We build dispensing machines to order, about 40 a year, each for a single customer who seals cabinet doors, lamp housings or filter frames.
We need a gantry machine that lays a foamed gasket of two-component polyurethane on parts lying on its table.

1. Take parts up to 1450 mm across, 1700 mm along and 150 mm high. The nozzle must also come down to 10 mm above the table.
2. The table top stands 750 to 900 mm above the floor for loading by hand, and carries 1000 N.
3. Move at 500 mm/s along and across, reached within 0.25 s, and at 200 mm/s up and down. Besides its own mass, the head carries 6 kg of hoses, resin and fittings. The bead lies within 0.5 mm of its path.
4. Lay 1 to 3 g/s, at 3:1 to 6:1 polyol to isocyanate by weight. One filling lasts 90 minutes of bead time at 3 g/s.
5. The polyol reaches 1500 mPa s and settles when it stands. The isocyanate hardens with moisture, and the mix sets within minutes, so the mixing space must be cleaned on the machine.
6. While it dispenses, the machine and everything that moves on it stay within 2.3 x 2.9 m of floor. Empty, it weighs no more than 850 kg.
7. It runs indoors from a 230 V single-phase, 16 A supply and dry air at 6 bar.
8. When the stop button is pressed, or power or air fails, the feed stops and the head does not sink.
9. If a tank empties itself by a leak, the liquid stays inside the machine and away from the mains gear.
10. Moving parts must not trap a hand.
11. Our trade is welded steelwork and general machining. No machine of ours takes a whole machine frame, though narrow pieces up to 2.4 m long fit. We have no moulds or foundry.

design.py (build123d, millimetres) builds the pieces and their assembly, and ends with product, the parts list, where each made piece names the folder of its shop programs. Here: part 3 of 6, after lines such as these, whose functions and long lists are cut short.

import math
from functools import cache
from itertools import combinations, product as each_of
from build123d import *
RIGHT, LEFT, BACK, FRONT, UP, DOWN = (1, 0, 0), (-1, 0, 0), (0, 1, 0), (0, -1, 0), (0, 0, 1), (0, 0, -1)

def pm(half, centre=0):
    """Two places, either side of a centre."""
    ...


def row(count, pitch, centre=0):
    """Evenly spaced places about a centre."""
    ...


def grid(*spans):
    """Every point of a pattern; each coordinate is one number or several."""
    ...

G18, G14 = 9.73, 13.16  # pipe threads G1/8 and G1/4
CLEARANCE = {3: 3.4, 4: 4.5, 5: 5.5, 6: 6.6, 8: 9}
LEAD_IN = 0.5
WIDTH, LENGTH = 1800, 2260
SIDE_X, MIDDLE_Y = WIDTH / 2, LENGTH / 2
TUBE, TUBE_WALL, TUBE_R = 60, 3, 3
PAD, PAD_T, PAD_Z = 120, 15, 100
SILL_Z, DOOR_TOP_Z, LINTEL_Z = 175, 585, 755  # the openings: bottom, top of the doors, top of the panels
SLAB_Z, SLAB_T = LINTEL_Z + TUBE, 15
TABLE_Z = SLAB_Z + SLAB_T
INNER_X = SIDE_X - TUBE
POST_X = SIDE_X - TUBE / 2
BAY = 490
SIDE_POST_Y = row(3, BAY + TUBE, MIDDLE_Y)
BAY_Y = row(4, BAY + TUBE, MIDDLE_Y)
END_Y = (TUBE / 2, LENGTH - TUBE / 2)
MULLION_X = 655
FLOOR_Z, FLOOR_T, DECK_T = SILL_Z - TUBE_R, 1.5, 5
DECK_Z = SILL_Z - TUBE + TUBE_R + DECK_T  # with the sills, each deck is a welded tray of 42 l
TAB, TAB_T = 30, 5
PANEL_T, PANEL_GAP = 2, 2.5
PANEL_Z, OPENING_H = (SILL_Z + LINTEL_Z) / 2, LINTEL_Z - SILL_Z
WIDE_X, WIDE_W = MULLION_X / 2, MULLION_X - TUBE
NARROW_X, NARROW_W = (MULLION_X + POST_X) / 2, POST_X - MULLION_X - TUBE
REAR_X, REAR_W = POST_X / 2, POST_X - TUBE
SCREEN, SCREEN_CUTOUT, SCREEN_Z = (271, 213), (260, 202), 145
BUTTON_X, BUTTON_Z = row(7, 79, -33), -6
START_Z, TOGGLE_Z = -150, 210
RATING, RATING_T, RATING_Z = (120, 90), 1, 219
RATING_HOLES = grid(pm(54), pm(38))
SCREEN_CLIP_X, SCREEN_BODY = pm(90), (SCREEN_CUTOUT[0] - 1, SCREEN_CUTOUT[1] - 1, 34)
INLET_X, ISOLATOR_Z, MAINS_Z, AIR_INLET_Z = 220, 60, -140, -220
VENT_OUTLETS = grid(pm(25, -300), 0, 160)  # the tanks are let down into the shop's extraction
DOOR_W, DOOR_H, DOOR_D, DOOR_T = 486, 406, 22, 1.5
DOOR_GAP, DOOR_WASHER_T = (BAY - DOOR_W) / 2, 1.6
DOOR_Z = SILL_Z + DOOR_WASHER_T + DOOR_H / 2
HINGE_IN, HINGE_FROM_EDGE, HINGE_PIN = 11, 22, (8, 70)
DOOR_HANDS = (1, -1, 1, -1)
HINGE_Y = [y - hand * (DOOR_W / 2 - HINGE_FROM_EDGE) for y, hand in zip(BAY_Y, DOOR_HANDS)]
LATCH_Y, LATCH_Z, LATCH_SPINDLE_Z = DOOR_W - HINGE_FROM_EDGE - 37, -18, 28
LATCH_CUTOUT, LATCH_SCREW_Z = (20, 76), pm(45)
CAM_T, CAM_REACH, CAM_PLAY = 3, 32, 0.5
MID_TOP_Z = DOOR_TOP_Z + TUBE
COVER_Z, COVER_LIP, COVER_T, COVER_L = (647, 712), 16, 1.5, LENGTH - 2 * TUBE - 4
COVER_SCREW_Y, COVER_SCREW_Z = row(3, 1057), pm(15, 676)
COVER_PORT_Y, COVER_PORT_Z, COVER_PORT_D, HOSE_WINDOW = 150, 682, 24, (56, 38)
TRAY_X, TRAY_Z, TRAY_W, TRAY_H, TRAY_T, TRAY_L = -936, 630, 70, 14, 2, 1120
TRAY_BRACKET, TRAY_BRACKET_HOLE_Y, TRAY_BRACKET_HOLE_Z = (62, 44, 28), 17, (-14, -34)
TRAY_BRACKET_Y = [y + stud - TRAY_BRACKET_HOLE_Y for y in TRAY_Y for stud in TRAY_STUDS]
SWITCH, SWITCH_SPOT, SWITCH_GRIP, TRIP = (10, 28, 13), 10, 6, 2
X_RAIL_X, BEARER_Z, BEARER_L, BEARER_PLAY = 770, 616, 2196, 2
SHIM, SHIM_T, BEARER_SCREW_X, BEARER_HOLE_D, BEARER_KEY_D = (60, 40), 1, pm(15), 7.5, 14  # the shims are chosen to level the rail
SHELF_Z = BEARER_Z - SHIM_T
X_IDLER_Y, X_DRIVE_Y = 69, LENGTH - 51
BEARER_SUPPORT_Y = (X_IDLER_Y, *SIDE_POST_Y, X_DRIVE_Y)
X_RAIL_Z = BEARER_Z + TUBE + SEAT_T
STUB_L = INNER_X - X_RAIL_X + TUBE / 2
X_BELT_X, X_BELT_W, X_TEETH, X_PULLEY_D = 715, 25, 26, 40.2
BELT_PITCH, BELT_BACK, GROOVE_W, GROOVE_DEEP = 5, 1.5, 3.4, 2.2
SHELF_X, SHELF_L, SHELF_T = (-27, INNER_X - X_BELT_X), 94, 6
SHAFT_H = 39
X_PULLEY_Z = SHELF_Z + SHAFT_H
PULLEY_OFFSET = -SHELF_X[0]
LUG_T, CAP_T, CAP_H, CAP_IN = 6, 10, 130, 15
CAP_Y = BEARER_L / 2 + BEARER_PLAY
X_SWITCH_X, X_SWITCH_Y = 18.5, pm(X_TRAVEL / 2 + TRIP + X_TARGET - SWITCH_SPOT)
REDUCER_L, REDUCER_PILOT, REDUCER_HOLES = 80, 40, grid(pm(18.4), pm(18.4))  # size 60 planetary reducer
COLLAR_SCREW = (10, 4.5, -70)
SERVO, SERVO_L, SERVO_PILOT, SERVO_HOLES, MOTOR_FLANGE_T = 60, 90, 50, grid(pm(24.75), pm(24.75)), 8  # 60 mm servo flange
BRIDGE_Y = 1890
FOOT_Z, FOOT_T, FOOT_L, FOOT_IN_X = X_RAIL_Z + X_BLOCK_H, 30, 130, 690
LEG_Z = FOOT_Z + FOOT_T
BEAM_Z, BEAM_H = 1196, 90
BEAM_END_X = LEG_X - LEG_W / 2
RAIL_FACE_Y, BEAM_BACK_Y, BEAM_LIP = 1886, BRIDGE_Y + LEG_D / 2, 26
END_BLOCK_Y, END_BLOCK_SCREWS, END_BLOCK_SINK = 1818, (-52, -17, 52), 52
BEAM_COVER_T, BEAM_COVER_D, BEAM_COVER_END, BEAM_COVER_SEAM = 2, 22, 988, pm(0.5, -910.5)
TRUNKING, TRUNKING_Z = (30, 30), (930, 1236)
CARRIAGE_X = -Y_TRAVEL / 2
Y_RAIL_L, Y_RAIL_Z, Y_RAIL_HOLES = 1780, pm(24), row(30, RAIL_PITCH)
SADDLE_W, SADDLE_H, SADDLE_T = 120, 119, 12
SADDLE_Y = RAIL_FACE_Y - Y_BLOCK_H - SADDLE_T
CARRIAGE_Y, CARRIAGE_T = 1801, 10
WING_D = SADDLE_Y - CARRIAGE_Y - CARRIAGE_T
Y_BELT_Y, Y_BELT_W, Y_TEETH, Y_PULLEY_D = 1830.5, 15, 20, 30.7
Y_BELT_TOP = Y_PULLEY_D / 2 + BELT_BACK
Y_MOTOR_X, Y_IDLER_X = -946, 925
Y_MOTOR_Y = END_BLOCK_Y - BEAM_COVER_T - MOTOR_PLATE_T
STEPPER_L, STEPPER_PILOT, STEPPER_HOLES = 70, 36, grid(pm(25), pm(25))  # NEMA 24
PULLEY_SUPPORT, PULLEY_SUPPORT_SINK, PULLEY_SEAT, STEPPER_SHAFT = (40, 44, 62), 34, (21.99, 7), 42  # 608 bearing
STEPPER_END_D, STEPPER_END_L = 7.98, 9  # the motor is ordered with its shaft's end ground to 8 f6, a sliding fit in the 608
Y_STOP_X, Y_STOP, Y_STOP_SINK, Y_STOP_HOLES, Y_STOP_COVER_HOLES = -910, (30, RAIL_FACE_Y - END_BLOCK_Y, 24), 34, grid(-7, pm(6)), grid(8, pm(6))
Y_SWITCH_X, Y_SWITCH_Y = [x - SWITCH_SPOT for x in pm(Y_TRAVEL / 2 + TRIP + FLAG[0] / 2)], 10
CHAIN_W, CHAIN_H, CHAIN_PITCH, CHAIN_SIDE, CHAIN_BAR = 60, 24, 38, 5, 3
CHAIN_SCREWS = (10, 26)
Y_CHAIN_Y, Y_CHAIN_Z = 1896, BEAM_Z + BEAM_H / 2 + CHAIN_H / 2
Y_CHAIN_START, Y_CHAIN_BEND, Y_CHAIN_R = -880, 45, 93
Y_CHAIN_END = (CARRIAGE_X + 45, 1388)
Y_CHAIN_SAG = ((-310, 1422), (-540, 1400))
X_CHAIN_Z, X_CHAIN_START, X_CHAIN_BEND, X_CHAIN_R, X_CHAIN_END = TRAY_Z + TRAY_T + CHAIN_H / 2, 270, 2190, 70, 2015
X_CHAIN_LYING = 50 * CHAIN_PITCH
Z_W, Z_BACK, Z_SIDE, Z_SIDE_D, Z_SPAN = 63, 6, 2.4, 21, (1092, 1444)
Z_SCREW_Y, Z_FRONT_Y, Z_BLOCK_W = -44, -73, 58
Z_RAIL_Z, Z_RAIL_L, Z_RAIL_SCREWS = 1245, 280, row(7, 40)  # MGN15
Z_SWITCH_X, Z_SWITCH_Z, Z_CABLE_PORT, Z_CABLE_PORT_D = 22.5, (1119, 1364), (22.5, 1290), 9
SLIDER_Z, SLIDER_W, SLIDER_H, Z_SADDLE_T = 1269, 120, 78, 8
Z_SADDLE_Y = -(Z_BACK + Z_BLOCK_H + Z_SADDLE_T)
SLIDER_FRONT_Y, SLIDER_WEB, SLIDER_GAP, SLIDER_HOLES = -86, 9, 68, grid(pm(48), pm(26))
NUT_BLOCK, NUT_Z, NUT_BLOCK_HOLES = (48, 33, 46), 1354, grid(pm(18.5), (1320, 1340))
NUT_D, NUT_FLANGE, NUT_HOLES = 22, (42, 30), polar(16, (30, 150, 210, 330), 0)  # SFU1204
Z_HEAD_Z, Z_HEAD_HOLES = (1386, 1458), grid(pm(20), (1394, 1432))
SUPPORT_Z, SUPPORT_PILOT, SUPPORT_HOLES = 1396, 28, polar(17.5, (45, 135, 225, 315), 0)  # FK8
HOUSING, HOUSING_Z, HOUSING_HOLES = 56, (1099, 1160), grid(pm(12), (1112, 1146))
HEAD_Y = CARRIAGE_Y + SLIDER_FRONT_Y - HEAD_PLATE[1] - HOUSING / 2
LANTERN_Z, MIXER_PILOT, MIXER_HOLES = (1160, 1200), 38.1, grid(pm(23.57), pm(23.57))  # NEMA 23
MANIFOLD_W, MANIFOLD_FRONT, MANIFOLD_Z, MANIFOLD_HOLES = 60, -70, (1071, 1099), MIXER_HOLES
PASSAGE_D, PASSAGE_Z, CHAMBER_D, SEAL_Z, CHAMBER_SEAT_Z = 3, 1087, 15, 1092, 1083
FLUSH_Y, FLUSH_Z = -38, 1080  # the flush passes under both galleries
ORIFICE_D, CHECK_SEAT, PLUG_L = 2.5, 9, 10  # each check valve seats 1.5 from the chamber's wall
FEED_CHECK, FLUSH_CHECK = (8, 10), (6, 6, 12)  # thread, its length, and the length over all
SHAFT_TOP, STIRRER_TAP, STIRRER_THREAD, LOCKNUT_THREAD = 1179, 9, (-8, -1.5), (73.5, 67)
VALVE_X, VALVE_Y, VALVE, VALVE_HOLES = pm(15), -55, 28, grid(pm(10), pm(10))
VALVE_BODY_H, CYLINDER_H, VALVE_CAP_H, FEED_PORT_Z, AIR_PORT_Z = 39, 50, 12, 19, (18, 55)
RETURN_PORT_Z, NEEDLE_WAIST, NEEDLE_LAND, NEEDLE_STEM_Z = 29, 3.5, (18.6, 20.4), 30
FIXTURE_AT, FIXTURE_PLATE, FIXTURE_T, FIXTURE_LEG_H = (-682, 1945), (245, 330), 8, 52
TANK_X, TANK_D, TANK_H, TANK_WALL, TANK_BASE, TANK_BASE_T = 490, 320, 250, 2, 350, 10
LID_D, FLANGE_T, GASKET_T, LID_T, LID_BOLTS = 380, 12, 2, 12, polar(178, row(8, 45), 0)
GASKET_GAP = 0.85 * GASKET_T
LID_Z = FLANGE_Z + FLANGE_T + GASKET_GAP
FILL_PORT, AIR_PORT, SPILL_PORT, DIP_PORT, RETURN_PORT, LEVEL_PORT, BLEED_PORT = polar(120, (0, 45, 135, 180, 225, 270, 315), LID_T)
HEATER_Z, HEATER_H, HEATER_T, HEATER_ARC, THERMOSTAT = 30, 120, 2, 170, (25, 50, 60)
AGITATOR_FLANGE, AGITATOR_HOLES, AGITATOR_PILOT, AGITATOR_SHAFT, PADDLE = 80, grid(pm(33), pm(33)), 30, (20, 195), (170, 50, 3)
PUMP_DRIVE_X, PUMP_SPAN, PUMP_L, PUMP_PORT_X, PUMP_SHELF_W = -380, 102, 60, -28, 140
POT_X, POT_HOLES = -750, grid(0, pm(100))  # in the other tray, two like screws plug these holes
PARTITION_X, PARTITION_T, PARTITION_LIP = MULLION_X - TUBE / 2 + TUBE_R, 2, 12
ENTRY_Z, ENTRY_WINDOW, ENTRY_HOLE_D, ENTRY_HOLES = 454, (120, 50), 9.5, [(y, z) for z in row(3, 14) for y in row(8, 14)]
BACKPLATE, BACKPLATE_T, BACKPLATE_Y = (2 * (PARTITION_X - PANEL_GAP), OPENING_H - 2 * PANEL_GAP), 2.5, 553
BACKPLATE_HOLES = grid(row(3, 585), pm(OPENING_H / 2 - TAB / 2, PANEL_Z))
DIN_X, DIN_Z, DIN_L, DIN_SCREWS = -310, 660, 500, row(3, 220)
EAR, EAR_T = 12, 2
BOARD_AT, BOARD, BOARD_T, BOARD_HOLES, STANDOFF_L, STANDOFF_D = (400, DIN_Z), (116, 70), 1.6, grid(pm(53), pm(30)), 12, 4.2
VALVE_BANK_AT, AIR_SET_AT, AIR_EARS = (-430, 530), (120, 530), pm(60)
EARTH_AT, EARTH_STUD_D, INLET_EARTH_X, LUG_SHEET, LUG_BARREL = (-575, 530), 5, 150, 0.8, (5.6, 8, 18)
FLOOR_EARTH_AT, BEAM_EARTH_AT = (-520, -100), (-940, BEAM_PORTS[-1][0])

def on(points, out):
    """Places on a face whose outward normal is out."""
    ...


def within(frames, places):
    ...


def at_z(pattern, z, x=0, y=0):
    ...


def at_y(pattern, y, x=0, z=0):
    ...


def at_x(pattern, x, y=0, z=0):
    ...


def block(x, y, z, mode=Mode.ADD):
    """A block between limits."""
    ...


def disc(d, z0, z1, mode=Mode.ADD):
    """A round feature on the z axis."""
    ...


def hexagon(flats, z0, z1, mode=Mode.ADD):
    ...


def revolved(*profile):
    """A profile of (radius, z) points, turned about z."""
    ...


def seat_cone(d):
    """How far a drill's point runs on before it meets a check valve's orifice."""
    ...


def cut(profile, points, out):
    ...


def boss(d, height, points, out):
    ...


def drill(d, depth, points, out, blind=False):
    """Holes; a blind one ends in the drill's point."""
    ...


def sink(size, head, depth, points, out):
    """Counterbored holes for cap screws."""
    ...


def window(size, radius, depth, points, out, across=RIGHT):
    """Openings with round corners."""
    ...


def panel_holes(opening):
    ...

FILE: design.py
def motor_body(z0, z1, holes):
    """A square frame whose corners are relieved for the flange's screws."""
    with BuildSketch(Plane.XY.offset(z0)) as outline:
        RectangleRounded(SERVO, SERVO, 3)
        with Locations(*[(1.1 * x, 1.1 * y) for x, y in holes]):
            Circle(7.6, mode=Mode.SUBTRACT)
    extrude(outline.sketch, amount=z1 - z0)


def motor_flange(pilot, pilot_h, holes, side=SERVO):
    with BuildSketch() as outline:
        RectangleRounded(side, side, 3)
    extrude(outline.sketch, amount=-MOTOR_FLANGE_T)
    disc(pilot, 0, pilot_h)
    drill(CLEARANCE[4], MOTOR_FLANGE_T, at_z(holes, 0), UP)


def rotor_room(shaft_d):
    disc(shaft_d + 0.08, -25, 3, Mode.SUBTRACT)
    disc(28.08, -55.04, -19.96, Mode.SUBTRACT)


@cache
def motor_rotor(shaft_d, reach, flat=0):
    with BuildPart() as part:
        disc(shaft_d, -20, reach)
        disc(28, -55, -20)
        if flat:
            block((-shaft_d, flat - shaft_d / 2), pm(shaft_d), pm(8, Y_BELT_Y - Y_MOTOR_Y), Mode.SUBTRACT)
    return part.part


@cache
def y_motor_rotor():
    """Its end slides into the pulley's bearing, so no press force passes through that bearing or the motor's own."""
    step = STEPPER_SHAFT - STEPPER_END_L
    with BuildPart() as part:
        add(motor_rotor(8, step, 0.5))
        disc(STEPPER_END_D, step, STEPPER_SHAFT)
        chamfer(part.edges().group_by(Axis.Z)[-1], LEAD_IN)
    return part.part


SERVO_PLUGS = ((-42, 0, -45), (-42, 0, -78))  # power, encoder


def plug(point):
    """A keyed socket on the motor's side; its cable leaves toward +y."""
    x, _, z = point
    block((x - 4, -SERVO / 2), pm(9), pm(7, z))


@cache
def servo_motor():
    with BuildPart() as part:
        motor_flange(SERVO_PILOT, 3, SERVO_HOLES)
        motor_body(-SERVO_L, -MOTOR_FLANGE_T, SERVO_HOLES)
        for point in SERVO_PLUGS:
            plug(point)
        rotor_room(14)
    return part.part


@cache
def motor_shield(pilot, pilot_h, holes, long, shaft_d):
    with BuildPart() as part:
        motor_flange(pilot, pilot_h, holes)
        motor_body(-long, -MOTOR_FLANGE_T, holes)
        disc(shaft_d + 0.08, -long, pilot_h, Mode.SUBTRACT)
    return part.part


@cache
def motor_stator(z0, z1, holes, shaft_d):
    with BuildPart() as part:
        motor_body(z0, z1, holes)
        rotor_room(shaft_d)
    return part.part


@cache
def z_motor_cap():
    with BuildPart() as part:
        motor_body(-SERVO_L, -78, SERVO_HOLES)
        block((-40, -SERVO / 2), pm(14), (-88, -66))
    return part.part


@cache
def y_motor_cap():
    with BuildPart() as part:
        motor_body(-64, -58, STEPPER_HOLES)
        disc(52, -STEPPER_L, -64)
        block((SERVO / 2, 38), pm(8), (-64, -50))
    return part.part


MIXER_L = 38


@cache
def mixer_motor():
    with BuildPart() as part:
        motor_flange(MIXER_PILOT, 1.6, MIXER_HOLES, HOUSING)
        disc(54, -MIXER_L, -MOTOR_FLANGE_T)
        block((-34, -24), pm(6), (-32, -20))
        disc(6.08, -12, 2, Mode.SUBTRACT)
        disc(40.08, -30.04, -11.96, Mode.SUBTRACT)
    return part.part


@cache
def mixer_rotor():
    with BuildPart() as part:
        disc(6, -12, 20)
        disc(40, -30, -12)
    return part.part


@cache
def reducer_housing():
    with BuildPart() as part:
        with BuildSketch(Plane.XY.offset(-REDUCER_L)):
            RectangleRounded(SERVO, SERVO, 3)
        extrude(amount=33)
        disc(SERVO, 33 - REDUCER_L, 0)
        disc(REDUCER_PILOT, 0, 3)
        for d, z0, z1 in ((17.08, -10, 3), (40.08, -25.04, -9.96), (10.08, -45, -25), (30.08, -77, -44.96), (SERVO_PILOT, -REDUCER_L, -76.5)):
            disc(d, z0, z1, Mode.SUBTRACT)
        drill(5, 10, at_z(REDUCER_HOLES, 0), UP)
        drill(4, 10, at_z(SERVO_HOLES, -REDUCER_L), DOWN)
        drill(7, SERVO / 2, [(-COLLAR_SCREW[0], -SERVO / 2, COLLAR_SCREW[2])], FRONT)
    return part.part


@cache
def reducer_input():
    """A slit collar grips the motor's shaft."""
    x, y, z = COLLAR_SCREW
    with BuildPart() as part:
        disc(30, -76, -45)
        disc(10, -45, -25.1)
        disc(14, -76, -49, Mode.SUBTRACT)
        block((0, 15), pm(0.75), (-76, -52), Mode.SUBTRACT)
        sink(3, 15 - y, 15, [(x, 15, z)], BACK)
        drill(3, 12, [(x, 0, z)], BACK)
    return part.part


def keyed_shaft():
    """14 x 35 with a 5 x 5 key."""
    disc(14, 3, 35)
    block((0, 9), pm(2.5), (14, 34))


@cache
def reducer_output():
    with BuildPart() as part:
        disc(40, -25, -10)
        disc(17, -10, 3)
        keyed_shaft()
    return part.part


def toothed_wheel(teeth, d, belt):
    """A flanged 5M pulley about its middle plane."""
    inner = belt / 2 + (1 if belt > 20 else 0.5)
    with BuildSketch() as outline:
        Circle(d / 2)
        with PolarLocations(d / 2 - 0.5, teeth):
            Circle(1.65, mode=Mode.SUBTRACT)
    extrude(outline.sketch, amount=inner, both=True)
    disc(d + 5.6, inner, inner + 1.5)
    disc(d + 5.6, -inner - 1.5, -inner)


@cache
def x_pulley():
    with BuildPart() as part:
        toothed_wheel(X_TEETH, X_PULLEY_D, X_BELT_W)
        disc(14, -15, 15, Mode.SUBTRACT)
        block((0, 9.3), pm(2.5), pm(15), Mode.SUBTRACT)
        drill(4, 12, [(21, 0, 0)], RIGHT)
    return part.part


@cache
def y_pulley():
    with BuildPart() as part:
        toothed_wheel(Y_TEETH, Y_PULLEY_D, Y_BELT_W)
        disc(8, -10, 10, Mode.SUBTRACT)
        drill(4, 13, [(16, 0, 0)], RIGHT)
    return part.part


@cache
def idler(teeth, d, belt, half, seat_d, seat_h):
    with BuildPart() as part:
        toothed_wheel(teeth, d, belt)
        disc(seat_d - 3, -half, half, Mode.SUBTRACT)
        for way in (1, -1):
            drill(seat_d - 0.01, seat_h, [(0, 0, way * half)], (0, 0, way))
    return part.part


@cache
def belt(span, d, wide):
    """An open belt round two pulleys on the x axis, whose ends meet in its clamp; it is drawn closed and without teeth"""
    with BuildPart() as part:
        with BuildSketch(Plane.XZ):
            with Locations((span / 2, 0)):
                SlotCenterToCenter(span, d + 2 * BELT_BACK)
                SlotCenterToCenter(span, d, mode=Mode.SUBTRACT)
        extrude(amount=wide / 2, both=True)
    return part.part


@cache
def coupling(d, long, lower, upper, size, keyed=False):
    """Two hubs about their middle plane, each with a set screw toward +x."""
    with BuildPart() as part:
        disc(d, -long / 2, long / 2)
        disc(d, -long / 8, long / 8, Mode.SUBTRACT)
        disc(d - 1.5, -long / 8, long / 8)
        disc(lower, -long / 2, 0, Mode.SUBTRACT)
        disc(upper, 0, long / 2, Mode.SUBTRACT)
        if keyed:
            block((0, 9.3), pm(2.5), pm(long / 2), Mode.SUBTRACT)
        drill(size, d / 2, grid(d / 2, 0, pm(long / 3)), RIGHT)
    return part.part


BALL_SCREW_Z = (1098, 1107, 1382, 1413, 1427)  # lower journal, thread, upper journal, coupling end, top


@cache
def ball_screw():
    low, start, shoulder, neck, top = (z - BALL_SCREW_Z[0] for z in BALL_SCREW_Z)
    with BuildPart() as part:
        disc(8, low, start)
        disc(12, start, shoulder)
        disc(8, shoulder, neck)
        disc(6, neck, top)
    return part.part


@cache
def ball_nut():
    with BuildPart() as part:
        with BuildSketch():
            Circle(NUT_FLANGE[0] / 2)
            Rectangle(*NUT_FLANGE, mode=Mode.INTERSECT)
        extrude(amount=8)
        disc(NUT_D, -27, 0)
        disc(12.08, -27, 8, Mode.SUBTRACT)
        drill(CLEARANCE[4], 8, NUT_HOLES, DOWN)
    return part.part


@cache
def screw_support():
    with BuildPart() as part:
        with BuildSketch():
            Rectangle(35, 35)
            Circle(21.5, mode=Mode.INTERSECT)
        extrude(amount=9)
        disc(SUPPORT_PILOT, -13.5, 0)
        disc(12.08, -14, 9, Mode.SUBTRACT)
        disc(16.08, -8.04, 6.04, Mode.SUBTRACT)
        drill(CLEARANCE[3], 9, SUPPORT_HOLES, DOWN)
    return part.part


@cache
def support_sleeve():
    with BuildPart() as part:
        disc(12, -14, 11)
        disc(16, -8, 6)
        disc(8, -14, 11, Mode.SUBTRACT)
    return part.part


@cache
def limit_switch():
    """Senses upward, near its +y end; its cable leaves toward -y."""
    with BuildPart() as part:
        block(pm(SWITCH[0] / 2), pm(SWITCH[1] / 2), (0, SWITCH[2]))
        sink(3, SWITCH[2] - SWITCH_GRIP, SWITCH[2], [(0, 0, SWITCH[2])], UP)
    return part.part


def chain(path, start, end):
    """Links along a path of (x, z): side plates, a closed outer skin up to the last link, and a cross bar on the inner side of each link but the first."""
    count, half = round(path.length / CHAIN_PITCH), CHAIN_H / 2
    pins = [(path @ (k / count), (path % (k / count)).rotate(Axis.Z, 90)) for k in range(count + 1)]
    links = list(zip(pins, pins[1:]))

    def point(link, share, height):
        (a, na), (b, nb) = link
        p = (a + na * height) * (1 - share) + (b + nb * height) * share
        return (p.X, p.Y)

    def edge(*marks):
        return [point(link, share, height) for link in links for share, height in marks]

    outer = [*edge((0, 0.8 - half), (0.03, -half), (0.97, -half)), point(links[-1], 1, -half)]
    inner = [*edge((0, half - 6), (0.12, half), (0.88, half)), point(links[-1], 1, half)]
    lining = [*edge((0, CHAIN_BAR - half)), point(links[-1], 1, CHAIN_BAR - half)]
    with BuildSketch(Plane.XZ.offset(CHAIN_W / 2 - CHAIN_SIDE)) as near:
        Polygon(*outer, *inner[::-1], align=None)
    with BuildSketch(Plane.XZ.offset(-CHAIN_W / 2)) as far:
        Polygon(*outer, *inner[::-1], align=None)
    with BuildSketch(Plane.XZ) as across:
        Polygon(*outer[:-3], *lining[-2::-1], align=None)
        for link, (a, b) in [(link, (0.25, 0.75)) for link in links[1:-1]] + [(links[-1], (0.12, 1))]:
            Polygon(point(link, a, half - CHAIN_BAR), point(link, b, half - CHAIN_BAR), point(link, b, half), point(link, a, half), align=None)
    extrude(near.sketch, amount=CHAIN_SIDE, dir=FRONT)
    extrude(far.sketch, amount=CHAIN_SIDE, dir=FRONT)
    extrude(across.sketch, amount=CHAIN_W / 2 - CHAIN_SIDE, dir=FRONT, both=True)
    countersink = [(0, 0), (4.5, 0), (2.25, -2.25), (2.25, -CHAIN_BAR), (0, -CHAIN_BAR)]
    for x, z in (start, end):
        cut(countersink, grid([x + s for s in CHAIN_SCREWS], 0, z + CHAIN_BAR - half), UP)


@cache
def y_chain():
    """Its origin is its fixed end."""
    local = lambda x, z: (x - Y_CHAIN_START, z - Y_CHAIN_Z)
    bend, (end_x, end_z) = Y_CHAIN_BEND - Y_CHAIN_START, local(*Y_CHAIN_END)
    with BuildLine() as path:
        Line((0, 0), (bend, 0))
        ThreePointArc((bend, 0), (bend + Y_CHAIN_R, Y_CHAIN_R), (bend, 2 * Y_CHAIN_R))
        Spline((bend, 2 * Y_CHAIN_R), *(local(*p) for p in Y_CHAIN_SAG), (end_x + 45, end_z), tangents=((-1, 0), (-1, 0)))
        Line((end_x + 45, end_z), (end_x, end_z))
    with BuildPart() as part:
        chain(Wire(path.edges()), (0, 0), (end_x, end_z))
    return part.part


@cache
def x_chain(mode):
    """The links that lie in the tray are kept by Mode.INTERSECT, the bend and the upper run by Mode.SUBTRACT."""
    bend, end = X_CHAIN_BEND - X_CHAIN_START, (X_CHAIN_END - X_CHAIN_START, 2 * X_CHAIN_R)
    with BuildLine() as path:
        Line((0, 0), (bend, 0))
        ThreePointArc((bend, 0), (bend + X_CHAIN_R, X_CHAIN_R), (bend, 2 * X_CHAIN_R))
        Line((bend, 2 * X_CHAIN_R), end)
    with BuildPart() as part:
        chain(Wire(path.edges()), (0, 0), end)
        block((-CHAIN_PITCH, X_CHAIN_LYING), pm(CHAIN_W), pm(CHAIN_H), mode)
    return part.part


@cache
def trunking():
    wide, deep = TRUNKING
    with BuildPart() as part:
        with BuildSketch():
            Rectangle(wide, deep)
            Rectangle(wide - 2, deep - 2, mode=Mode.SUBTRACT)
        extrude(amount=TRUNKING_Z[1] - TRUNKING_Z[0])
    return part.part


# ---------------------------------------------------------------- bought controls, latches and fluid parts

@cache
def touch_screen():
    with BuildPart() as part:
        with BuildSketch(Plane.XZ):
            RectangleRounded(*SCREEN, 7)
        extrude(amount=6)
        chamfer(part.edges().group_by(Axis.Y)[0], 2)
        window((224, 130), 1, 1.5, [(0, -6, 4)], FRONT)
        with BuildSketch(Plane.XZ):
            RectangleRounded(*SCREEN_BODY[:2], 3)
        extrude(amount=-SCREEN_BODY[2])
        for x, z in grid(SCREEN_CLIP_X, pm(SCREEN_BODY[1] / 2)):
            block(pm(4.1, x), (18.9, 22), pm(4.1, z), Mode.SUBTRACT)
    return part.part


@cache
def screen_clip():
    """Its tongue hooks into the screen's case; its screw bears on the back of the panel."""
    with BuildPart() as part:
        block(pm(6), (14, 22), (0, 9))
        block(pm(4), (19, 22), (-4, 0))
        drill(4, 8, [(0, 22, 4.5)], BACK)
    return part.part


@cache
def panel_device(size, bezel, high, head, reach, deep):
    """A lamp or button: bezel, head, threaded barrel and contact block."""
    with BuildPart() as part:
        disc(bezel, 0, high)
        disc(head, high, reach)
        fillet(part.edges().group_by(Axis.Z)[-1], min(2.5, reach - high - 0.5))
        disc(size, -16, 0)
        disc(size - 2, -deep, -16)
    return part.part


@cache
def stop_button():
    with BuildPart() as part:
        add(revolved((0, -55), (10, -55), (10, -16), (11, -16), (11, 0), (14.5, 0), (14.5, 8), (9, 10), (9, 16), (15, 18), (15, 27), (0, 27)))
        fillet(part.edges().group_by(Axis.Z)[-1], 4)
    return part.part


@cache
def isolator():
    with BuildPart() as part:
        block(pm(24), pm(24), (0, 8))
        disc(38, 8, 14)
        block(pm(5), pm(19), (14, 28))
        disc(22, -16, 0)
        disc(20, -60, -16)
    return part.part


@cache
def bulkhead(size, flats, nose, bore_d, deep):
    """A socket or an air union through a panel."""
    with BuildPart() as part:
        hexagon(flats, 0, 5)
        disc(flats - 2, 5, nose)
        disc(size, -14, 0)
        disc(bore_d, nose - deep, nose, Mode.SUBTRACT)
    return part.part


@cache
def grommet():
    """Lines the hoses' window in the slot cover."""
    wide, high = HOSE_WINDOW
    with BuildPart() as part:
        for lip, x0, x1 in ((1, 0, 2), (0, -COVER_T, 0), (1, -COVER_T - 2, -COVER_T)):
            with BuildSketch(Plane.YZ.offset(x0)):
                RectangleRounded(wide + 2 * lip, high + 2 * lip, 12 + lip)
                RectangleRounded(wide - 5, high - 5, 9.5, mode=Mode.SUBTRACT)
            extrude(amount=x1 - x0)
    return part.part

@cache
def cable_entry():
    """Lines a partition's window; a membrane in each hole closes round its cable or stays shut, and is left off"""
    wide, high = ENTRY_WINDOW
    with BuildPart() as part:
        for lip, x0, x1 in ((1, PARTITION_T, PARTITION_T + 2), (0, 0, PARTITION_T), (1, -2, 0)):
            with BuildSketch(Plane.YZ.offset(x0)):
                RectangleRounded(wide + 2 * lip, high + 2 * lip, 6 + lip)
            extrude(amount=x1 - x0)
        drill(ENTRY_HOLE_D, PARTITION_T + 4, at_x(ENTRY_HOLES, PARTITION_T + 2), RIGHT)
    return part.part


@cache
def cable_bush():
    """Lines the switch cable's hole in the Z module."""
    with BuildPart() as part:
        disc(Z_CABLE_PORT_D + 2, 0, 1)
        disc(Z_CABLE_PORT_D + 0.1, -Z_BACK, 0)
        disc(Z_CABLE_PORT_D - 3, -Z_BACK, 1, Mode.SUBTRACT)
    return part.part


@cache
def toggle_switch():
    with BuildPart() as part:
        block(pm(6.5), pm(4), (-PANEL_T - 10, -PANEL_T))
        disc(6, -PANEL_T, 6)
        disc(3, 6, 15)
    return part.part


LATCH_PLATE, LATCH_DEEP = (28, 104, 4), 18
CAM_X = -(DOOR_D + TAB_T + CAM_PLAY)


@cache
def latch_body():
    """Its origin is the spindle, on the door's face."""
    wide, high, t = LATCH_PLATE
    with BuildPart() as part:
        with BuildSketch(Plane.YZ):
            with Locations((0, -LATCH_SPINDLE_Z)):
                RectangleRounded(wide, high, 4)
        extrude(amount=t)
        with BuildSketch(Plane.YZ):
            with Locations((0, -LATCH_SPINDLE_Z)):
                RectangleRounded(LATCH_CUTOUT[0] - 0.6, LATCH_CUTOUT[1] - 0.6, 2)
        extrude(amount=-LATCH_DEEP)
        boss(12, 2, [(t, 0, -66)], RIGHT)
        drill(8.08, t + LATCH_DEEP, [(t, 0, 0)], RIGHT)
        drill(12.08, 4.08, [(-4.96, 0, 0)], RIGHT)
        drill(3, 3.4, grid(0, 0, [z - LATCH_SPINDLE_Z for z in LATCH_SCREW_Z]), LEFT)
    return part.part


@cache
def latch_lever():
    t = LATCH_PLATE[2] + 0.1
    with BuildPart() as part:
        with BuildSketch(Plane.YZ.offset(t)):
            with Locations((0, -24)):
                RectangleRounded(14, 64, 4)
        extrude(amount=4)
        boss(8, t - CAM_X, [(t, 0, 0)], LEFT)
        boss(12, 4, [(-5, 0, 0)], LEFT)
        block((CAM_X - CAM_T + 0.3, CAM_X), pm(3), pm(3))
        drill(4, 11, [(CAM_X - CAM_T + 0.3, 0, 0)], LEFT)
    return part.part


@cache
def elbow(size, stub, flats, high, tube_d):
    """A push-in elbow; the tube leaves along +x."""
    d = tube_d + 5
    with BuildPart() as part:
        disc(size, -stub, 0)
        hexagon(flats, 0, 4)
        disc(d, 4, high + d / 2)
        boss(d - 0.5, ELBOW_REACH, [(0, 0, high)], RIGHT)
        drill(tube_d, 9, [(ELBOW_REACH, 0, high)], RIGHT)
        drill(tube_d - 2, ELBOW_REACH, [(ELBOW_REACH, 0, high)], RIGHT)
        disc(min(tube_d - 2, size - 2.4), -stub, high, Mode.SUBTRACT)
    return part.part


ELBOW_REACH = 16
WIDE_ELBOW, NARROW_ELBOW, AIR_ELBOW, TANK_ELBOW = (G18, 5, 13, 12, 10), (G18, 5, 13, 11, 6), (5, 3.5, 8, 9, 4), (G14, 7, 17, 13, 10)
FLUSH_PORTS = (26, 54, 76)


def check_nose(d, start, tip):
    """A check valve's nose, which seats in the point of its hole; the poppet inside is left off"""
    add(revolved((0, start), (d / 2, start), (d / 2, tip + seat_cone(d)), (ORIFICE_D / 2, tip), (0, tip)))


@cache
def feed_check_valve():
    """The feed enters by its side, from the gallery that it ends."""
    (size, long), tip, inlet = FEED_CHECK, CHECK_SEAT - MANIFOLD_W / 2, VALVE_X[1] - MANIFOLD_W / 2
    with BuildPart() as part:
        disc(size, 1 - long, 0)
        hexagon(4, -4, 0, Mode.SUBTRACT)
        check_nose(5.5, 1 - long, tip)
        disc(ORIFICE_D, tip, inlet + 2, Mode.SUBTRACT)
        drill(PASSAGE_D, size, [(size / 2, 0, inlet)], RIGHT)
    return part.part


@cache
def flush_check_valve():
    """The flow passes through its key socket."""
    size, threaded, long = FLUSH_CHECK
    with BuildPart() as part:
        disc(size, -threaded, 0)
        check_nose(4.8, -threaded, -long)
        hexagon(3, -3, 0, Mode.SUBTRACT)
        disc(ORIFICE_D, -long, 0, Mode.SUBTRACT)
    return part.part


@cache
def flush_valve():
    """Along z from its nipple; its ports face +x."""
    with BuildPart() as part:
        disc(G18, -5, 0)
        hexagon(14, 0, 12)
        block(pm(11), pm(11), (12, 40))
        disc(16, 40, 46)
        block(pm(11), pm(11), (46, 84))
        disc(6, 84, 92)
        disc(17, 92, 102)
        disc(PASSAGE_D, -5, FLUSH_PORTS[0], Mode.SUBTRACT)
        drill(G18, 6, [(11, 0, FLUSH_PORTS[0])], RIGHT)
        drill(PASSAGE_D, 11, [(11, 0, FLUSH_PORTS[0])], RIGHT)
        drill(5, 5, grid(11, 0, FLUSH_PORTS[1:]), RIGHT)
    return part.part


@cache
def gear_pump():
    """The outlet faces -x, the inlet -z."""
    with BuildPart() as part:
        with BuildSketch():
            RectangleRounded(SERVO, SERVO, 8)
        extrude(amount=-PUMP_L)
        disc(REDUCER_PILOT, 0, 3)
        disc(14.08, -22, 3, Mode.SUBTRACT)
        disc(24.08, -34.04, -21.96, Mode.SUBTRACT)
        drill(5, 10, at_z(REDUCER_HOLES, 0), UP)
        drill(G14, 11, [(-SERVO / 2, 0, PUMP_PORT_X)], LEFT)
        drill(G14, 11, [(0, 0, -PUMP_L)], DOWN)
    return part.part


@cache
def pump_shaft():
    with BuildPart() as part:
        disc(24, -34, -22)
        disc(14, -22, 3)
        keyed_shaft()
    return part.part


def nipple():
    disc(G14, -7, 0)
    hexagon(19, 0, 6)


STRAINER_L, RELIEF_H, GAUGE_H, DIP_H, THROTTLE_H = 85, 50, 70, 30, 45


@cache
def strainer():
    with BuildPart() as part:
        nipple()
        disc(42, 6, 62)
        disc(14, 62, STRAINER_L)
    return part.part


@cache
def relief_valve():
    """The feed leaves toward -y, the spill toward +y."""
    with BuildPart() as part:
        nipple()
        block(pm(16), pm(16), (6, RELIEF_H))
        boss(12, 14, [(0, -16, 22)], FRONT)
        boss(14, 14, [(0, 16, 22)], BACK)
        boss(18, 26, [(16, 0, 30)], RIGHT)
        drill(G14, 9, [(0, 0, RELIEF_H)], UP)
    return part.part


@cache
def stem_unit(d, high, below_d=0, below=0):
    """A sensor, dip tube or valve on a G1/4 nipple."""
    with BuildPart() as part:
        nipple()
        disc(d, 6, high - 10)
        disc(12, high - 10, high)
        if below:
            disc(below_d, -below, -7)
    return part.part


@cache
def throttle():
    """Its knob adds to the pressure at which the liquid circulates."""
    with BuildPart() as part:
        add(stem_unit(20, THROTTLE_H))
        boss(6, 20, [(0, 0, 22)], LEFT)
        boss(18, 10, [(-20, 0, 22)], LEFT)
    return part.part


@cache
def bleed_cock():
    """Its lever and gauge face the door; the vent hose leaves at its top."""
    with BuildPart() as part:
        add(stem_unit(22, GAUGE_H))
        boss(8, 16, [(0, 0, 16)], RIGHT)
        block((16, 19), (-35, 5), pm(4, 16))
        boss(10, 16, [(0, 0, 45)], RIGHT)
        boss(40, 20, [(16, 0, 45)], RIGHT)
    return part.part


@cache
def fill_coupling():
    """An elbow whose dry-break nose faces the door; it takes the hose of a drum pump."""
    with BuildPart() as part:
        disc(20, -7, 0)
        hexagon(27, 0, 10)
        disc(28, 10, 50)
        boss(26, 40, [(0, 0, 34)], RIGHT)
        boss(34, 28, [(40, 0, 34)], RIGHT)
        drill(20, 6, [(68, 0, 34)], RIGHT)
    return part.part


@cache
def heating_mat():
    """Its thermostat faces the door."""
    with BuildPart() as part:
        with BuildSketch(Plane.XZ.rotated((0, 0, -HEATER_ARC / 2))):
            with Locations((TANK_D / 2, 0)):
                Rectangle(HEATER_T, HEATER_H, align=Align.MIN)
        revolve(axis=Axis.Z, revolution_arc=HEATER_ARC)
        deep, wide, high = THERMOSTAT
        block((TANK_D / 2, TANK_D / 2 + deep), pm(wide / 2), pm(high / 2, HEATER_H / 2))
    return part.part


AGITATOR_H, AGITATOR_L = 90, 180


@cache
def agitator_motor():
    """A right-angle gear motor, which lies on the lid toward +y."""
    with BuildPart() as part:
        with BuildSketch():
            RectangleRounded(AGITATOR_FLANGE, AGITATOR_FLANGE, 5)
        extrude(amount=8)
        disc(76, 8, AGITATOR_H)
        disc(AGITATOR_PILOT, -LID_T, 0)
        boss(44, 50, [(0, 0, 52)], BACK)
        boss(70, AGITATOR_L - 50, [(0, 50, 52)], BACK)
        block((30, 54), pm(18, 120), pm(20, 52))
        drill(CLEARANCE[4], 8, at_z(AGITATOR_HOLES, 0), DOWN)
        disc(12.08, -LID_T, 20, Mode.SUBTRACT)
        disc(40.08, 19.96, 40.04, Mode.SUBTRACT)
    return part.part


@cache
def agitator_output():
    with BuildPart() as part:
        disc(40, 20, 40)
        disc(12, -LID_T - 26, 20)
        block((5.5, 6), pm(6), (-LID_T - 26, -LID_T - 8), Mode.SUBTRACT)
    return part.part


POT_D, POT_H = 160, 260


@cache
def flush_pot():
    with BuildPart() as part:
        disc(POT_D, 0, POT_H)
        fillet(part.edges().group_by(Axis.Z)[-1], 30)
        disc(POT_D - 6, 6, POT_H - 30, Mode.SUBTRACT)
        block(pm(20), pm(112), (0, 3))
        disc(60, POT_H, POT_H + 14)
        boss(12, 20, grid(0, pm(42), POT_H), UP)
        drill(CLEARANCE[6], 3, at_z(POT_HOLES, 0), DOWN)
    return part.part


def terminal_face(wide, high, deep):
    """Terminal recesses above and below, and a window on the front."""
    for z in pm(high / 2 - 5):
        block(pm(wide / 2 - 2), (-deep, 8 - deep), pm(5, z), Mode.SUBTRACT)
    window((wide - 10, high / 5), 1, 1, [(0, -deep, high / 6)], FRONT)


@cache
def cased_unit(wide, high, deep):
    """A drive, supply or controller with an ear at each end; its back lies on y = 0."""
    with BuildPart() as part:
        block(pm(wide / 2), (-deep, 0), pm(high / 2))
        block(pm(min(wide / 2, 20)), (-EAR_T, 0), pm(high / 2 + EAR))
        terminal_face(wide, high, deep)
        for z in row(7, high / 9):
            block((wide / 2 - 5, wide / 2), (-0.6 * deep, -4), pm(3, z), Mode.SUBTRACT)
        drill(5, EAR_T, grid(0, 0, pm(high / 2 + EAR / 2)), BACK)
    return part.part


@cache
def din_unit(wide, high, deep):
    """A device whose clip grips a 35 x 7.5 rail."""
    with BuildPart() as part:
        block(pm(wide / 2), (-deep, -4), pm(high / 2))
        terminal_face(wide, high, deep)
        block(pm(wide / 2), (-7.5, -6.5), pm(17.5), Mode.SUBTRACT)
        block(pm(wide / 2), (-6.5, -4), pm(15.5), Mode.SUBTRACT)
    return part.part


@cache
def din_rail():
    half = [(0, 13.5), (-6.5, 13.5), (-6.5, 17.5), (-7.5, 17.5), (-7.5, 12.5), (-1, 12.5)]
    with BuildPart() as part:
        with BuildSketch(Plane.YZ):
            Polygon(*half, *[(y, -z) for y, z in half[::-1]], align=None)
        extrude(amount=DIN_L / 2, both=True)
        drill(5, 1, grid(DIN_SCREWS, 0, 0), BACK)
    return part.part


def air_bracket():
    block(pm(68), (0, EAR_T), pm(18))
    drill(5, EAR_T, grid(AIR_EARS, 0, 0), FRONT)


BANK_VALVES, BANK_DEEP = row(4, 24), 52


@cache
def valve_bank():
    with BuildPart() as part:
        air_bracket()
        block(pm(50), (0, 24), pm(28))
        for x in BANK_VALVES:
            block(pm(10, x), (24, BANK_DEEP), (-32, 32))
            block(pm(11, x), (22, BANK_DEEP + 2), (32, 62))
    return part.part


@cache
def air_set():
    with BuildPart() as part:
        air_bracket()
        block(pm(50), (0, 60), pm(18))
        boss(36, 90, grid(pm(26), 38, -18), DOWN)
        boss(28, 45, grid(pm(26), 38, 18), UP)
        boss(34, 14, grid(pm(26), 60, 0), BACK)
        boss(16, 30, [(0, 12, 18)], UP)
    return part.part


# ---------------------------------------------------------------- where each copy stands

SIDES = (1, -1)
HALF_TURN = Rot(0, 0, 180)


def on_side(side, x, y, z):
    """A place on the right (+1) or the left (-1), with its own x pointing outward."""
    return Pos(side * x, y, z) * (Location() if side > 0 else HALF_TURN)


def both_sides(x, ys, z):
    return [on_side(side, *p) for side in SIDES for p in grid(x, ys, z)]


def aimed(point, z_dir, x_dir):
    return Plane(origin=point, x_dir=x_dir, z_dir=z_dir).location


def spots(*spans):
    return [Pos(*p) for p in grid(*spans)]


def slanted(angle):
    """A direction on the front of the head."""
    return (math.cos(math.radians(angle)), 0, math.sin(math.radians(angle)))


CORNERS = [Pos(x, y, 0) * Rot(0, 0, 90 * k) for k, (x, y) in enumerate(zip((POST_X, POST_X, -POST_X, -POST_X), END_Y + END_Y[::-1]))]
SILL_AXIS, MID_AXIS, LINTEL_AXIS = SILL_Z - TUBE / 2, DOOR_TOP_Z + TUBE / 2, LINTEL_Z + TUBE / 2
CONTROLS, BLANK, TOGGLE, RATED = spots((-WIDE_X, WIDE_X, -NARROW_X, NARROW_X), 0, PANEL_Z)
REAR, INLET = (Pos(x, LENGTH, PANEL_Z) * HALF_TURN for x in (REAR_X, -REAR_X))
PANELS = ((CONTROLS, WIDE_W), (BLANK, WIDE_W), (TOGGLE, NARROW_W), (RATED, NARROW_W), (REAR, REAR_W), (INLET, REAR_W))
PANEL_CORNERS = [place * p for place, opening in PANELS for p in on(at_y(panel_holes(opening), 0), FRONT)]
DOORS = sorted([(on_side(side, SIDE_X - HINGE_IN, y, DOOR_Z), hand * side) for side in SIDES for y, hand in zip(HINGE_Y, DOOR_HANDS)], key=lambda d: -d[1])
HINGES = [place for place, _ in DOORS]
LATCHES = [place * Pos(HINGE_IN, hand * LATCH_Y, LATCH_Z + LATCH_SPINDLE_Z) for place, hand in DOORS]
KEEPERS = [place * aimed((HINGE_IN - DOOR_D, hand * (BAY - DOOR_GAP - HINGE_FROM_EDGE - TAB / 2), LATCH_Z + LATCH_SPINDLE_Z), RIGHT, BACK) for place, hand in DOORS]
TRAY_BRACKETS = spots(-SIDE_X, TRAY_BRACKET_Y, TRAY_Z)
BEARER_SUPPORTS, BEARER_GRIPS = both_sides(X_RAIL_X, BEARER_SUPPORT_Y, SHELF_Z), (SHELF_T, *[TUBE_WALL] * len(SIDE_POST_Y), SHELF_T)

DECKS = spots(0, BAY_Y[1:3], DECK_Z)
PARTITIONS = both_sides(PARTITION_X, BAY_Y[0], FLOOR_Z)
TANKS = within(DECKS, [Pos(TANK_X, 0, 0)])
LIDS = within(TANKS, [Pos(0, 0, LID_Z)])
AGITATOR = LIDS[0] * Pos(0, 0, LID_T + GASKET_GAP)
UNDER_FLANGE = Pos(0, 0, -(GASKET_GAP + GASKET_T) / 2)
PADDLE_SHAFT = LIDS[0] * Pos(0, 0, -4)
POT = DECKS[1] * Pos(POT_X, 0, 0)
X_DRIVES = both_sides(X_BELT_X - PULLEY_OFFSET, X_DRIVE_Y, X_PULLEY_Z)
PUMP_DRIVES = spots(PUMP_DRIVE_X, BAY_Y[1:3], FLOOR_Z + SHAFT_H)
DRIVES = X_DRIVES + PUMP_DRIVES
PUMP_BRACKETS = within(PUMP_DRIVES, [Pos(PUMP_SPAN, 0, 0) * HALF_TURN])
PLUG_UP, KEY_UP = aimed((0, 0, 0), RIGHT, DOWN), aimed((0, 0, 0), RIGHT, UP)
SERVOS = within(DRIVES, [PLUG_UP * Pos(0, 0, -REDUCER_L)])
PUMPS = within(PUMP_BRACKETS, [PLUG_UP])
PUMP_COUPLINGS = within(PUMP_DRIVES, [KEY_UP * Pos(0, 0, PUMP_SPAN / 2)])
STRAINERS = within(PUMP_BRACKETS, [aimed((-PUMP_L, 0, 0), LEFT, UP)])
RELIEFS = within(PUMP_BRACKETS, [Pos(PUMP_PORT_X, 0, SERVO / 2) * HALF_TURN])
X_PULLEYS = within(X_DRIVES, [KEY_UP * Pos(0, 0, PULLEY_OFFSET)])
FORKS = spots((X_BELT_X, -X_BELT_X), X_IDLER_Y, SHELF_Z)
X_IDLERS = within(FORKS, [Pos(0, 0, SHAFT_H) * KEY_UP])
X_RAILS = spots((X_RAIL_X, -X_RAIL_X), MIDDLE_Y, X_RAIL_Z)
X_SWITCHES = [Pos(side * (X_RAIL_X + X_SWITCH_X), MIDDLE_Y + y, BEARER_Z + TUBE) * Rot(0, 0, 180 * (y < 0)) for side in SIDES for y in X_SWITCH_Y]

FEET = both_sides(X_RAIL_X, BRIDGE_Y, FOOT_Z)
GUSSETS = both_sides(BEAM_END_X, BRIDGE_Y, LEG_Z)
BEAM = Pos(0, RAIL_FACE_Y, BEAM_Z)
BEAM_COVER = Pos(0, END_BLOCK_Y - BEAM_COVER_T, BEAM_Z)
Y_STOP_AT = BEAM * Pos(Y_STOP_X, 0, 0)
Y_RAILS = [BEAM * aimed((0, 0, z), FRONT, UP) for z in Y_RAIL_Z]
Y_SWITCHES = [BEAM * aimed((x, Y_SWITCH_Y, -BEAM_H / 2), DOWN, BACK) for x in Y_SWITCH_X]
Y_MOTOR = aimed((Y_MOTOR_X, Y_MOTOR_Y, BEAM_Z), BACK, DOWN)
Y_PULLEY, Y_IDLER = (aimed((x, Y_BELT_Y, BEAM_Z), BACK, UP) for x in (Y_MOTOR_X, Y_IDLER_X))
PULLEY_SUPPORT_AT = BEAM * Pos(Y_MOTOR_X, 0, 0)
PULLEY_BEARING = PULLEY_SUPPORT_AT * aimed((0, -PULLEY_SUPPORT[1], 0), BACK, UP)
SADDLE = Pos(CARRIAGE_X, SADDLE_Y, BEAM_Z)
Y_CLAMP_AT = SADDLE * Pos(0, 0, Y_BELT_TOP)
FLAG_AT = SADDLE * Pos(0, -WING_D, -SADDLE_H / 2)

MODULE = Pos(CARRIAGE_X, CARRIAGE_Y, 0)
Z_AXIS = MODULE * Pos(0, Z_SCREW_Y, 0)
Z_RAIL = MODULE * aimed((0, -Z_BACK, Z_RAIL_Z), FRONT, RIGHT)
Z_SWITCHES = [MODULE * aimed((Z_SWITCH_X, -Z_BACK, z), FRONT, way) for z, way in zip(Z_SWITCH_Z, (LEFT, RIGHT))]
Z_SADDLE = MODULE * Pos(0, Z_SADDLE_Y, SLIDER_Z)
Z_SLIDER = MODULE * Pos(0, SLIDER_FRONT_Y, SLIDER_Z)
Z_NUT = Z_AXIS * Pos(0, 0, NUT_Z)
Z_SUPPORT = Z_AXIS * Pos(0, 0, SUPPORT_Z)
Z_COUPLING = Z_AXIS * aimed((0, 0, BALL_SCREW_Z[-1] + 2), UP, FRONT)
Z_MOTOR = Z_AXIS * aimed((0, 0, Z_HEAD_Z[1]), DOWN, BACK)

HEAD = Pos(CARRIAGE_X, HEAD_Y, 0)
MIXER = HEAD * aimed((0, 0, LANTERN_Z[1]), DOWN, RIGHT)
MIXER_COUPLING = HEAD * Pos(0, 0, SHAFT_TOP + 0.5)
VALVES = within([HEAD], spots(VALVE_X, VALVE_Y, MANIFOLD_Z[1]))
VALVE_CAPS = within(VALVES, [Pos(0, 0, VALVE_BODY_H + CYLINDER_H)])
FLUSH = HEAD * aimed((MANIFOLD_W / 2, FLUSH_Y, FLUSH_Z), RIGHT, UP)
BLOW_ELBOW = HEAD * aimed((-MANIFOLD_W / 2, FLUSH_Y, FLUSH_Z), LEFT, (0, 0.5, 1))
FEED_ELBOWS = [v * aimed((0, -VALVE / 2, FEED_PORT_Z), FRONT, slanted(a)) for v, a in zip(VALVES, (135, 70))]
RETURN_ELBOWS = [v * aimed((way * VALVE / 2, 0, RETURN_PORT_Z), (way, 0, 0), (0, -0.5, 1)) for v, way in zip(VALVES, (-1, 1))]
AIR_ELBOWS = [v * aimed((0, -VALVE / 2, VALVE_BODY_H + z), FRONT, slanted(a)) for v, a in zip(VALVES, (125, 55)) for z in AIR_PORT_Z]
FLUSH_ELBOW, *FLUSH_AIR_ELBOWS = (FLUSH * aimed((11, 0, z), RIGHT, BACK) for z in FLUSH_PORTS)
SPILL_ELBOWS = within(LIDS, [Pos(*SPILL_PORT) * HALF_TURN])

FIXTURE = Pos(*FIXTURE_AT, TABLE_Z)
FIXTURE_TOP = FIXTURE * Pos(0, 0, FIXTURE_LEG_H + FIXTURE_T)
APRONS = [FIXTURE_TOP * Pos(0, 0, -FIXTURE_T / 2) * Rot(turn, 0, 0) * Pos(0, -FIXTURE_PLATE[1] / 2, 0) for turn in (0, 180)]
BOARD_PLACE = aimed((BOARD_AT[0], BACKPLATE_Y + BACKPLATE_T - STANDOFF_L, BOARD_AT[1]), FRONT, RIGHT)
SCREEN_AT = CONTROLS * Pos(0, 0, SCREEN_Z)
SCREEN_CLIPS = [SCREEN_AT * Rot(0, turn, 0) * Pos(x, 0, SCREEN_BODY[1] / 2) for turn in (0, 180) for x in SCREEN_CLIP_X]
TOGGLE_AT = TOGGLE * aimed((0, 0, TOGGLE_Z), FRONT, UP)
BUTTONS = within([CONTROLS], on(grid(BUTTON_X, 0, BUTTON_Z) + [(0, 0, START_Z)], FRONT))
ISOLATOR, MAINS, AIR_INLET = within([INLET], on(grid(INLET_X, 0, (ISOLATOR_Z, MAINS_Z, AIR_INLET_Z)), FRONT))
VENTS = within([INLET], on(VENT_OUTLETS, FRONT))
EARTH_STUDS = [INLET * aimed((INLET_EARTH_X, 0, MAINS_Z), BACK, RIGHT), aimed((EARTH_AT[0], BACKPLATE_Y + BACKPLATE_T, EARTH_AT[1]), FRONT, DOWN),
               Pos(*FLOOR_EARTH_AT, 0) * Pos(0, BAY_Y[0], FLOOR_Z - FLOOR_T)]
EARTH_SEATS = [stud * Pos(0, 0, sheet) for stud, sheet in zip(EARTH_STUDS, (PANEL_T, BACKPLATE_T, FLOOR_T))] + [BEAM * aimed((*BEAM_EARTH_AT, -BEAM_H / 2), DOWN, BACK)]
LUG_COUNTS = (2, 3, 1, 1)  # on inlet panel, backplate, frame and beam
EARTH_LUGS = [seat * Pos(0, 0, (k + 1) * LUG_SHEET) * Rot(0, 0, 90 * k) for seat, count in zip(EARTH_SEATS, LUG_COUNTS) for k in range(count)]
EARTH_TOPS = [seat * Pos(0, 0, (count + 1) * LUG_SHEET) for seat, count in zip(EARTH_SEATS, LUG_COUNTS)]
BEHIND = Pos(0, 0, -PANEL_T) * Rot(180, 0, 0)
X_CHAIN_AT, X_CHAIN_TOP = Pos(TRAY_X, X_CHAIN_START, X_CHAIN_Z) * Rot(0, 0, 90), X_CHAIN_Z + 2 * X_CHAIN_R
CHAIN_FLOOR = CHAIN_BAR - CHAIN_H / 2


def on_backplate(*units):
    return [Pos(u[0], BACKPLATE_Y, u[1]) for u in units]


AT = {
    "Corner post": within(CORNERS, [Pos(0, 0, (PAD_Z + PAD_T + SLAB_Z) / 2)]),
    "Cross rail": spots(0, END_Y + SIDE_POST_Y, SILL_AXIS) + spots(0, END_Y + SIDE_POST_Y, LINTEL_AXIS),
    "Door rail": both_sides(POST_X, MIDDLE_Y, SILL_AXIS) + spots(POST_X, MIDDLE_Y, MID_AXIS),
    "Tray rail": spots(-POST_X, MIDDLE_Y, MID_AXIS),
    "Top rail": both_sides(POST_X, MIDDLE_Y, LINTEL_AXIS),
    "End post": spots(row(3, MULLION_X), END_Y[0], PANEL_Z) + [Pos(0, END_Y[1], PANEL_Z) * HALF_TURN],
    "Side post": both_sides(POST_X, SIDE_POST_Y, (SILL_Z + DOOR_TOP_Z) / 2),
    "Corner pad": within(CORNERS, [Pos(0, 0, PAD_Z)]),
    "Bearer stub": both_sides(INNER_X - STUB_L / 2, SIDE_POST_Y, SHELF_Z - TUBE / 2),
    "End shelf": both_sides(X_BELT_X, (X_IDLER_Y, X_DRIVE_Y), SHELF_Z),
    "Bearer cap": both_sides(X_RAIL_X, pm(CAP_Y + CAP_T / 2, MIDDLE_Y), SHELF_Z),
    "Tension lug": within(FORKS, [Pos(0, -SHELF_L / 2, 0)]),
    "Floor sheet": spots(0, BAY_Y[::3], FLOOR_Z),
    "Deck": DECKS,
    "Pump shelf": spots(PUMP_DRIVE_X + PUMP_SPAN / 2, BAY_Y[1:3], FLOOR_Z),
    "Partition": PARTITIONS,
    "Panel tab": KEEPERS + within(PANEL_CORNERS, [Pos(0, 0, -PANEL_T)]) + on(at_y(BACKPLATE_HOLES, BACKPLATE_Y + BACKPLATE_T), FRONT),
    "Cover tab": within(both_sides(SIDE_X - COVER_T, MIDDLE_Y, MID_TOP_Z), spots(0, COVER_SCREW_Y, 0)),
    "Levelling foot": CORNERS,
    "Foot locknut": within(CORNERS, [Pos(0, 0, PAD_Z) * Rot(180, 0, 0)]),
    "Rail bearer": spots((X_RAIL_X, -X_RAIL_X), MIDDLE_Y, BEARER_Z + TUBE / 2),
    "Rail seat": both_sides(X_RAIL_X, MIDDLE_Y, BEARER_Z + TUBE),
    "Bearer shim": BEARER_SUPPORTS,
    "Bearer screw": [p * q for p, wall in zip(BEARER_SUPPORTS, BEARER_GRIPS * 2) for q in on(grid(BEARER_SCREW_X, 0, -wall), DOWN)],
    "Table slab": spots(0, MIDDLE_Y, SLAB_Z),
    "Cable entry": within(PARTITIONS, [Pos(0, 0, ENTRY_Z - FLOOR_Z)]),
    "Control panel": [CONTROLS],
    "Blank panel": [BLANK],
    "Switch panel": [TOGGLE],
    "Rating panel": [RATED],
    "Rear panel": [REAR],
    "Inlet panel": [INLET],
    "Panel screw": PANEL_CORNERS,
    "Rating plate": [RATED * Pos(0, 0, RATING_Z)],
    "Rating plate screw": within([RATED], on(at_y(RATING_HOLES, -RATING_T, z=RATING_Z), FRONT)),
    "Touch screen": [SCREEN_AT],
    "Screen clip": SCREEN_CLIPS,
    "Screen clip screw": within(SCREEN_CLIPS, on([(0, PANEL_T + 25, 4.5)], BACK)),
    "Red lamp": BUTTONS[:4],
    "Green lamp": BUTTONS[4:6],
    "Emergency stop button": BUTTONS[6:7],
    "Start button": BUTTONS[7:],
    "Toggle switch": [TOGGLE_AT],
    "Toggle nut": [TOGGLE_AT],
    "Isolator": [ISOLATOR],
    "Mains inlet": [MAINS],
    "Air inlet": [AIR_INLET],
    "Vent outlet": VENTS,
    "Lamp nut": within(BUTTONS[:6] + [AIR_INLET] + VENTS, [BEHIND]),
    "Button nut": within(BUTTONS[6:] + [ISOLATOR], [BEHIND]),
    "Inlet nut": [MAINS * BEHIND],
    "Left hung door": HINGES[:4],
    "Right hung door": HINGES[4:],
    "Hinge pin": within(HINGES, [Pos(0, 0, SILL_Z - TUBE - DOOR_Z)]) + within(HINGES, [Pos(0, 0, MID_TOP_Z - DOOR_Z) * Rot(180, 0, 0)]),
    "Hinge washer": within(HINGES, [Pos(0, 0, SILL_Z - DOOR_Z)]),
    "Latch body": LATCHES,
    "Latch lever": LATCHES,
    "Latch screw": within(LATCHES, on(grid(-DOOR_T, 0, [z - LATCH_SPINDLE_Z for z in LATCH_SCREW_Z]), LEFT)),
    "Latch cam": [place * Pos(CAM_X, 0, 0) * Rot(90 - 90 * hand, 0, 0) for place, (_, hand) in zip(LATCHES, DOORS)],
    "Cam screw": within(LATCHES, on([(CAM_X - CAM_T, 0, 0)], LEFT)),
    "Right slot cover": [on_side(1, SIDE_X, MIDDLE_Y, MID_TOP_Z)],
    "Left slot cover": [on_side(-1, SIDE_X, MIDDLE_Y, MID_TOP_Z)],
    "Hose grommet": [on_side(-1, SIDE_X, COVER_PORT_Y, COVER_PORT_Z)],
    "Slot cover screw": within(both_sides(SIDE_X, MIDDLE_Y, 0), on(grid(0, COVER_SCREW_Y, COVER_SCREW_Z), RIGHT)),
    "Tray bracket": TRAY_BRACKETS,
    "Rivet nut": within(TRAY_BRACKETS, on(grid(0, TRAY_BRACKET_HOLE_Y, TRAY_BRACKET_HOLE_Z), RIGHT)),
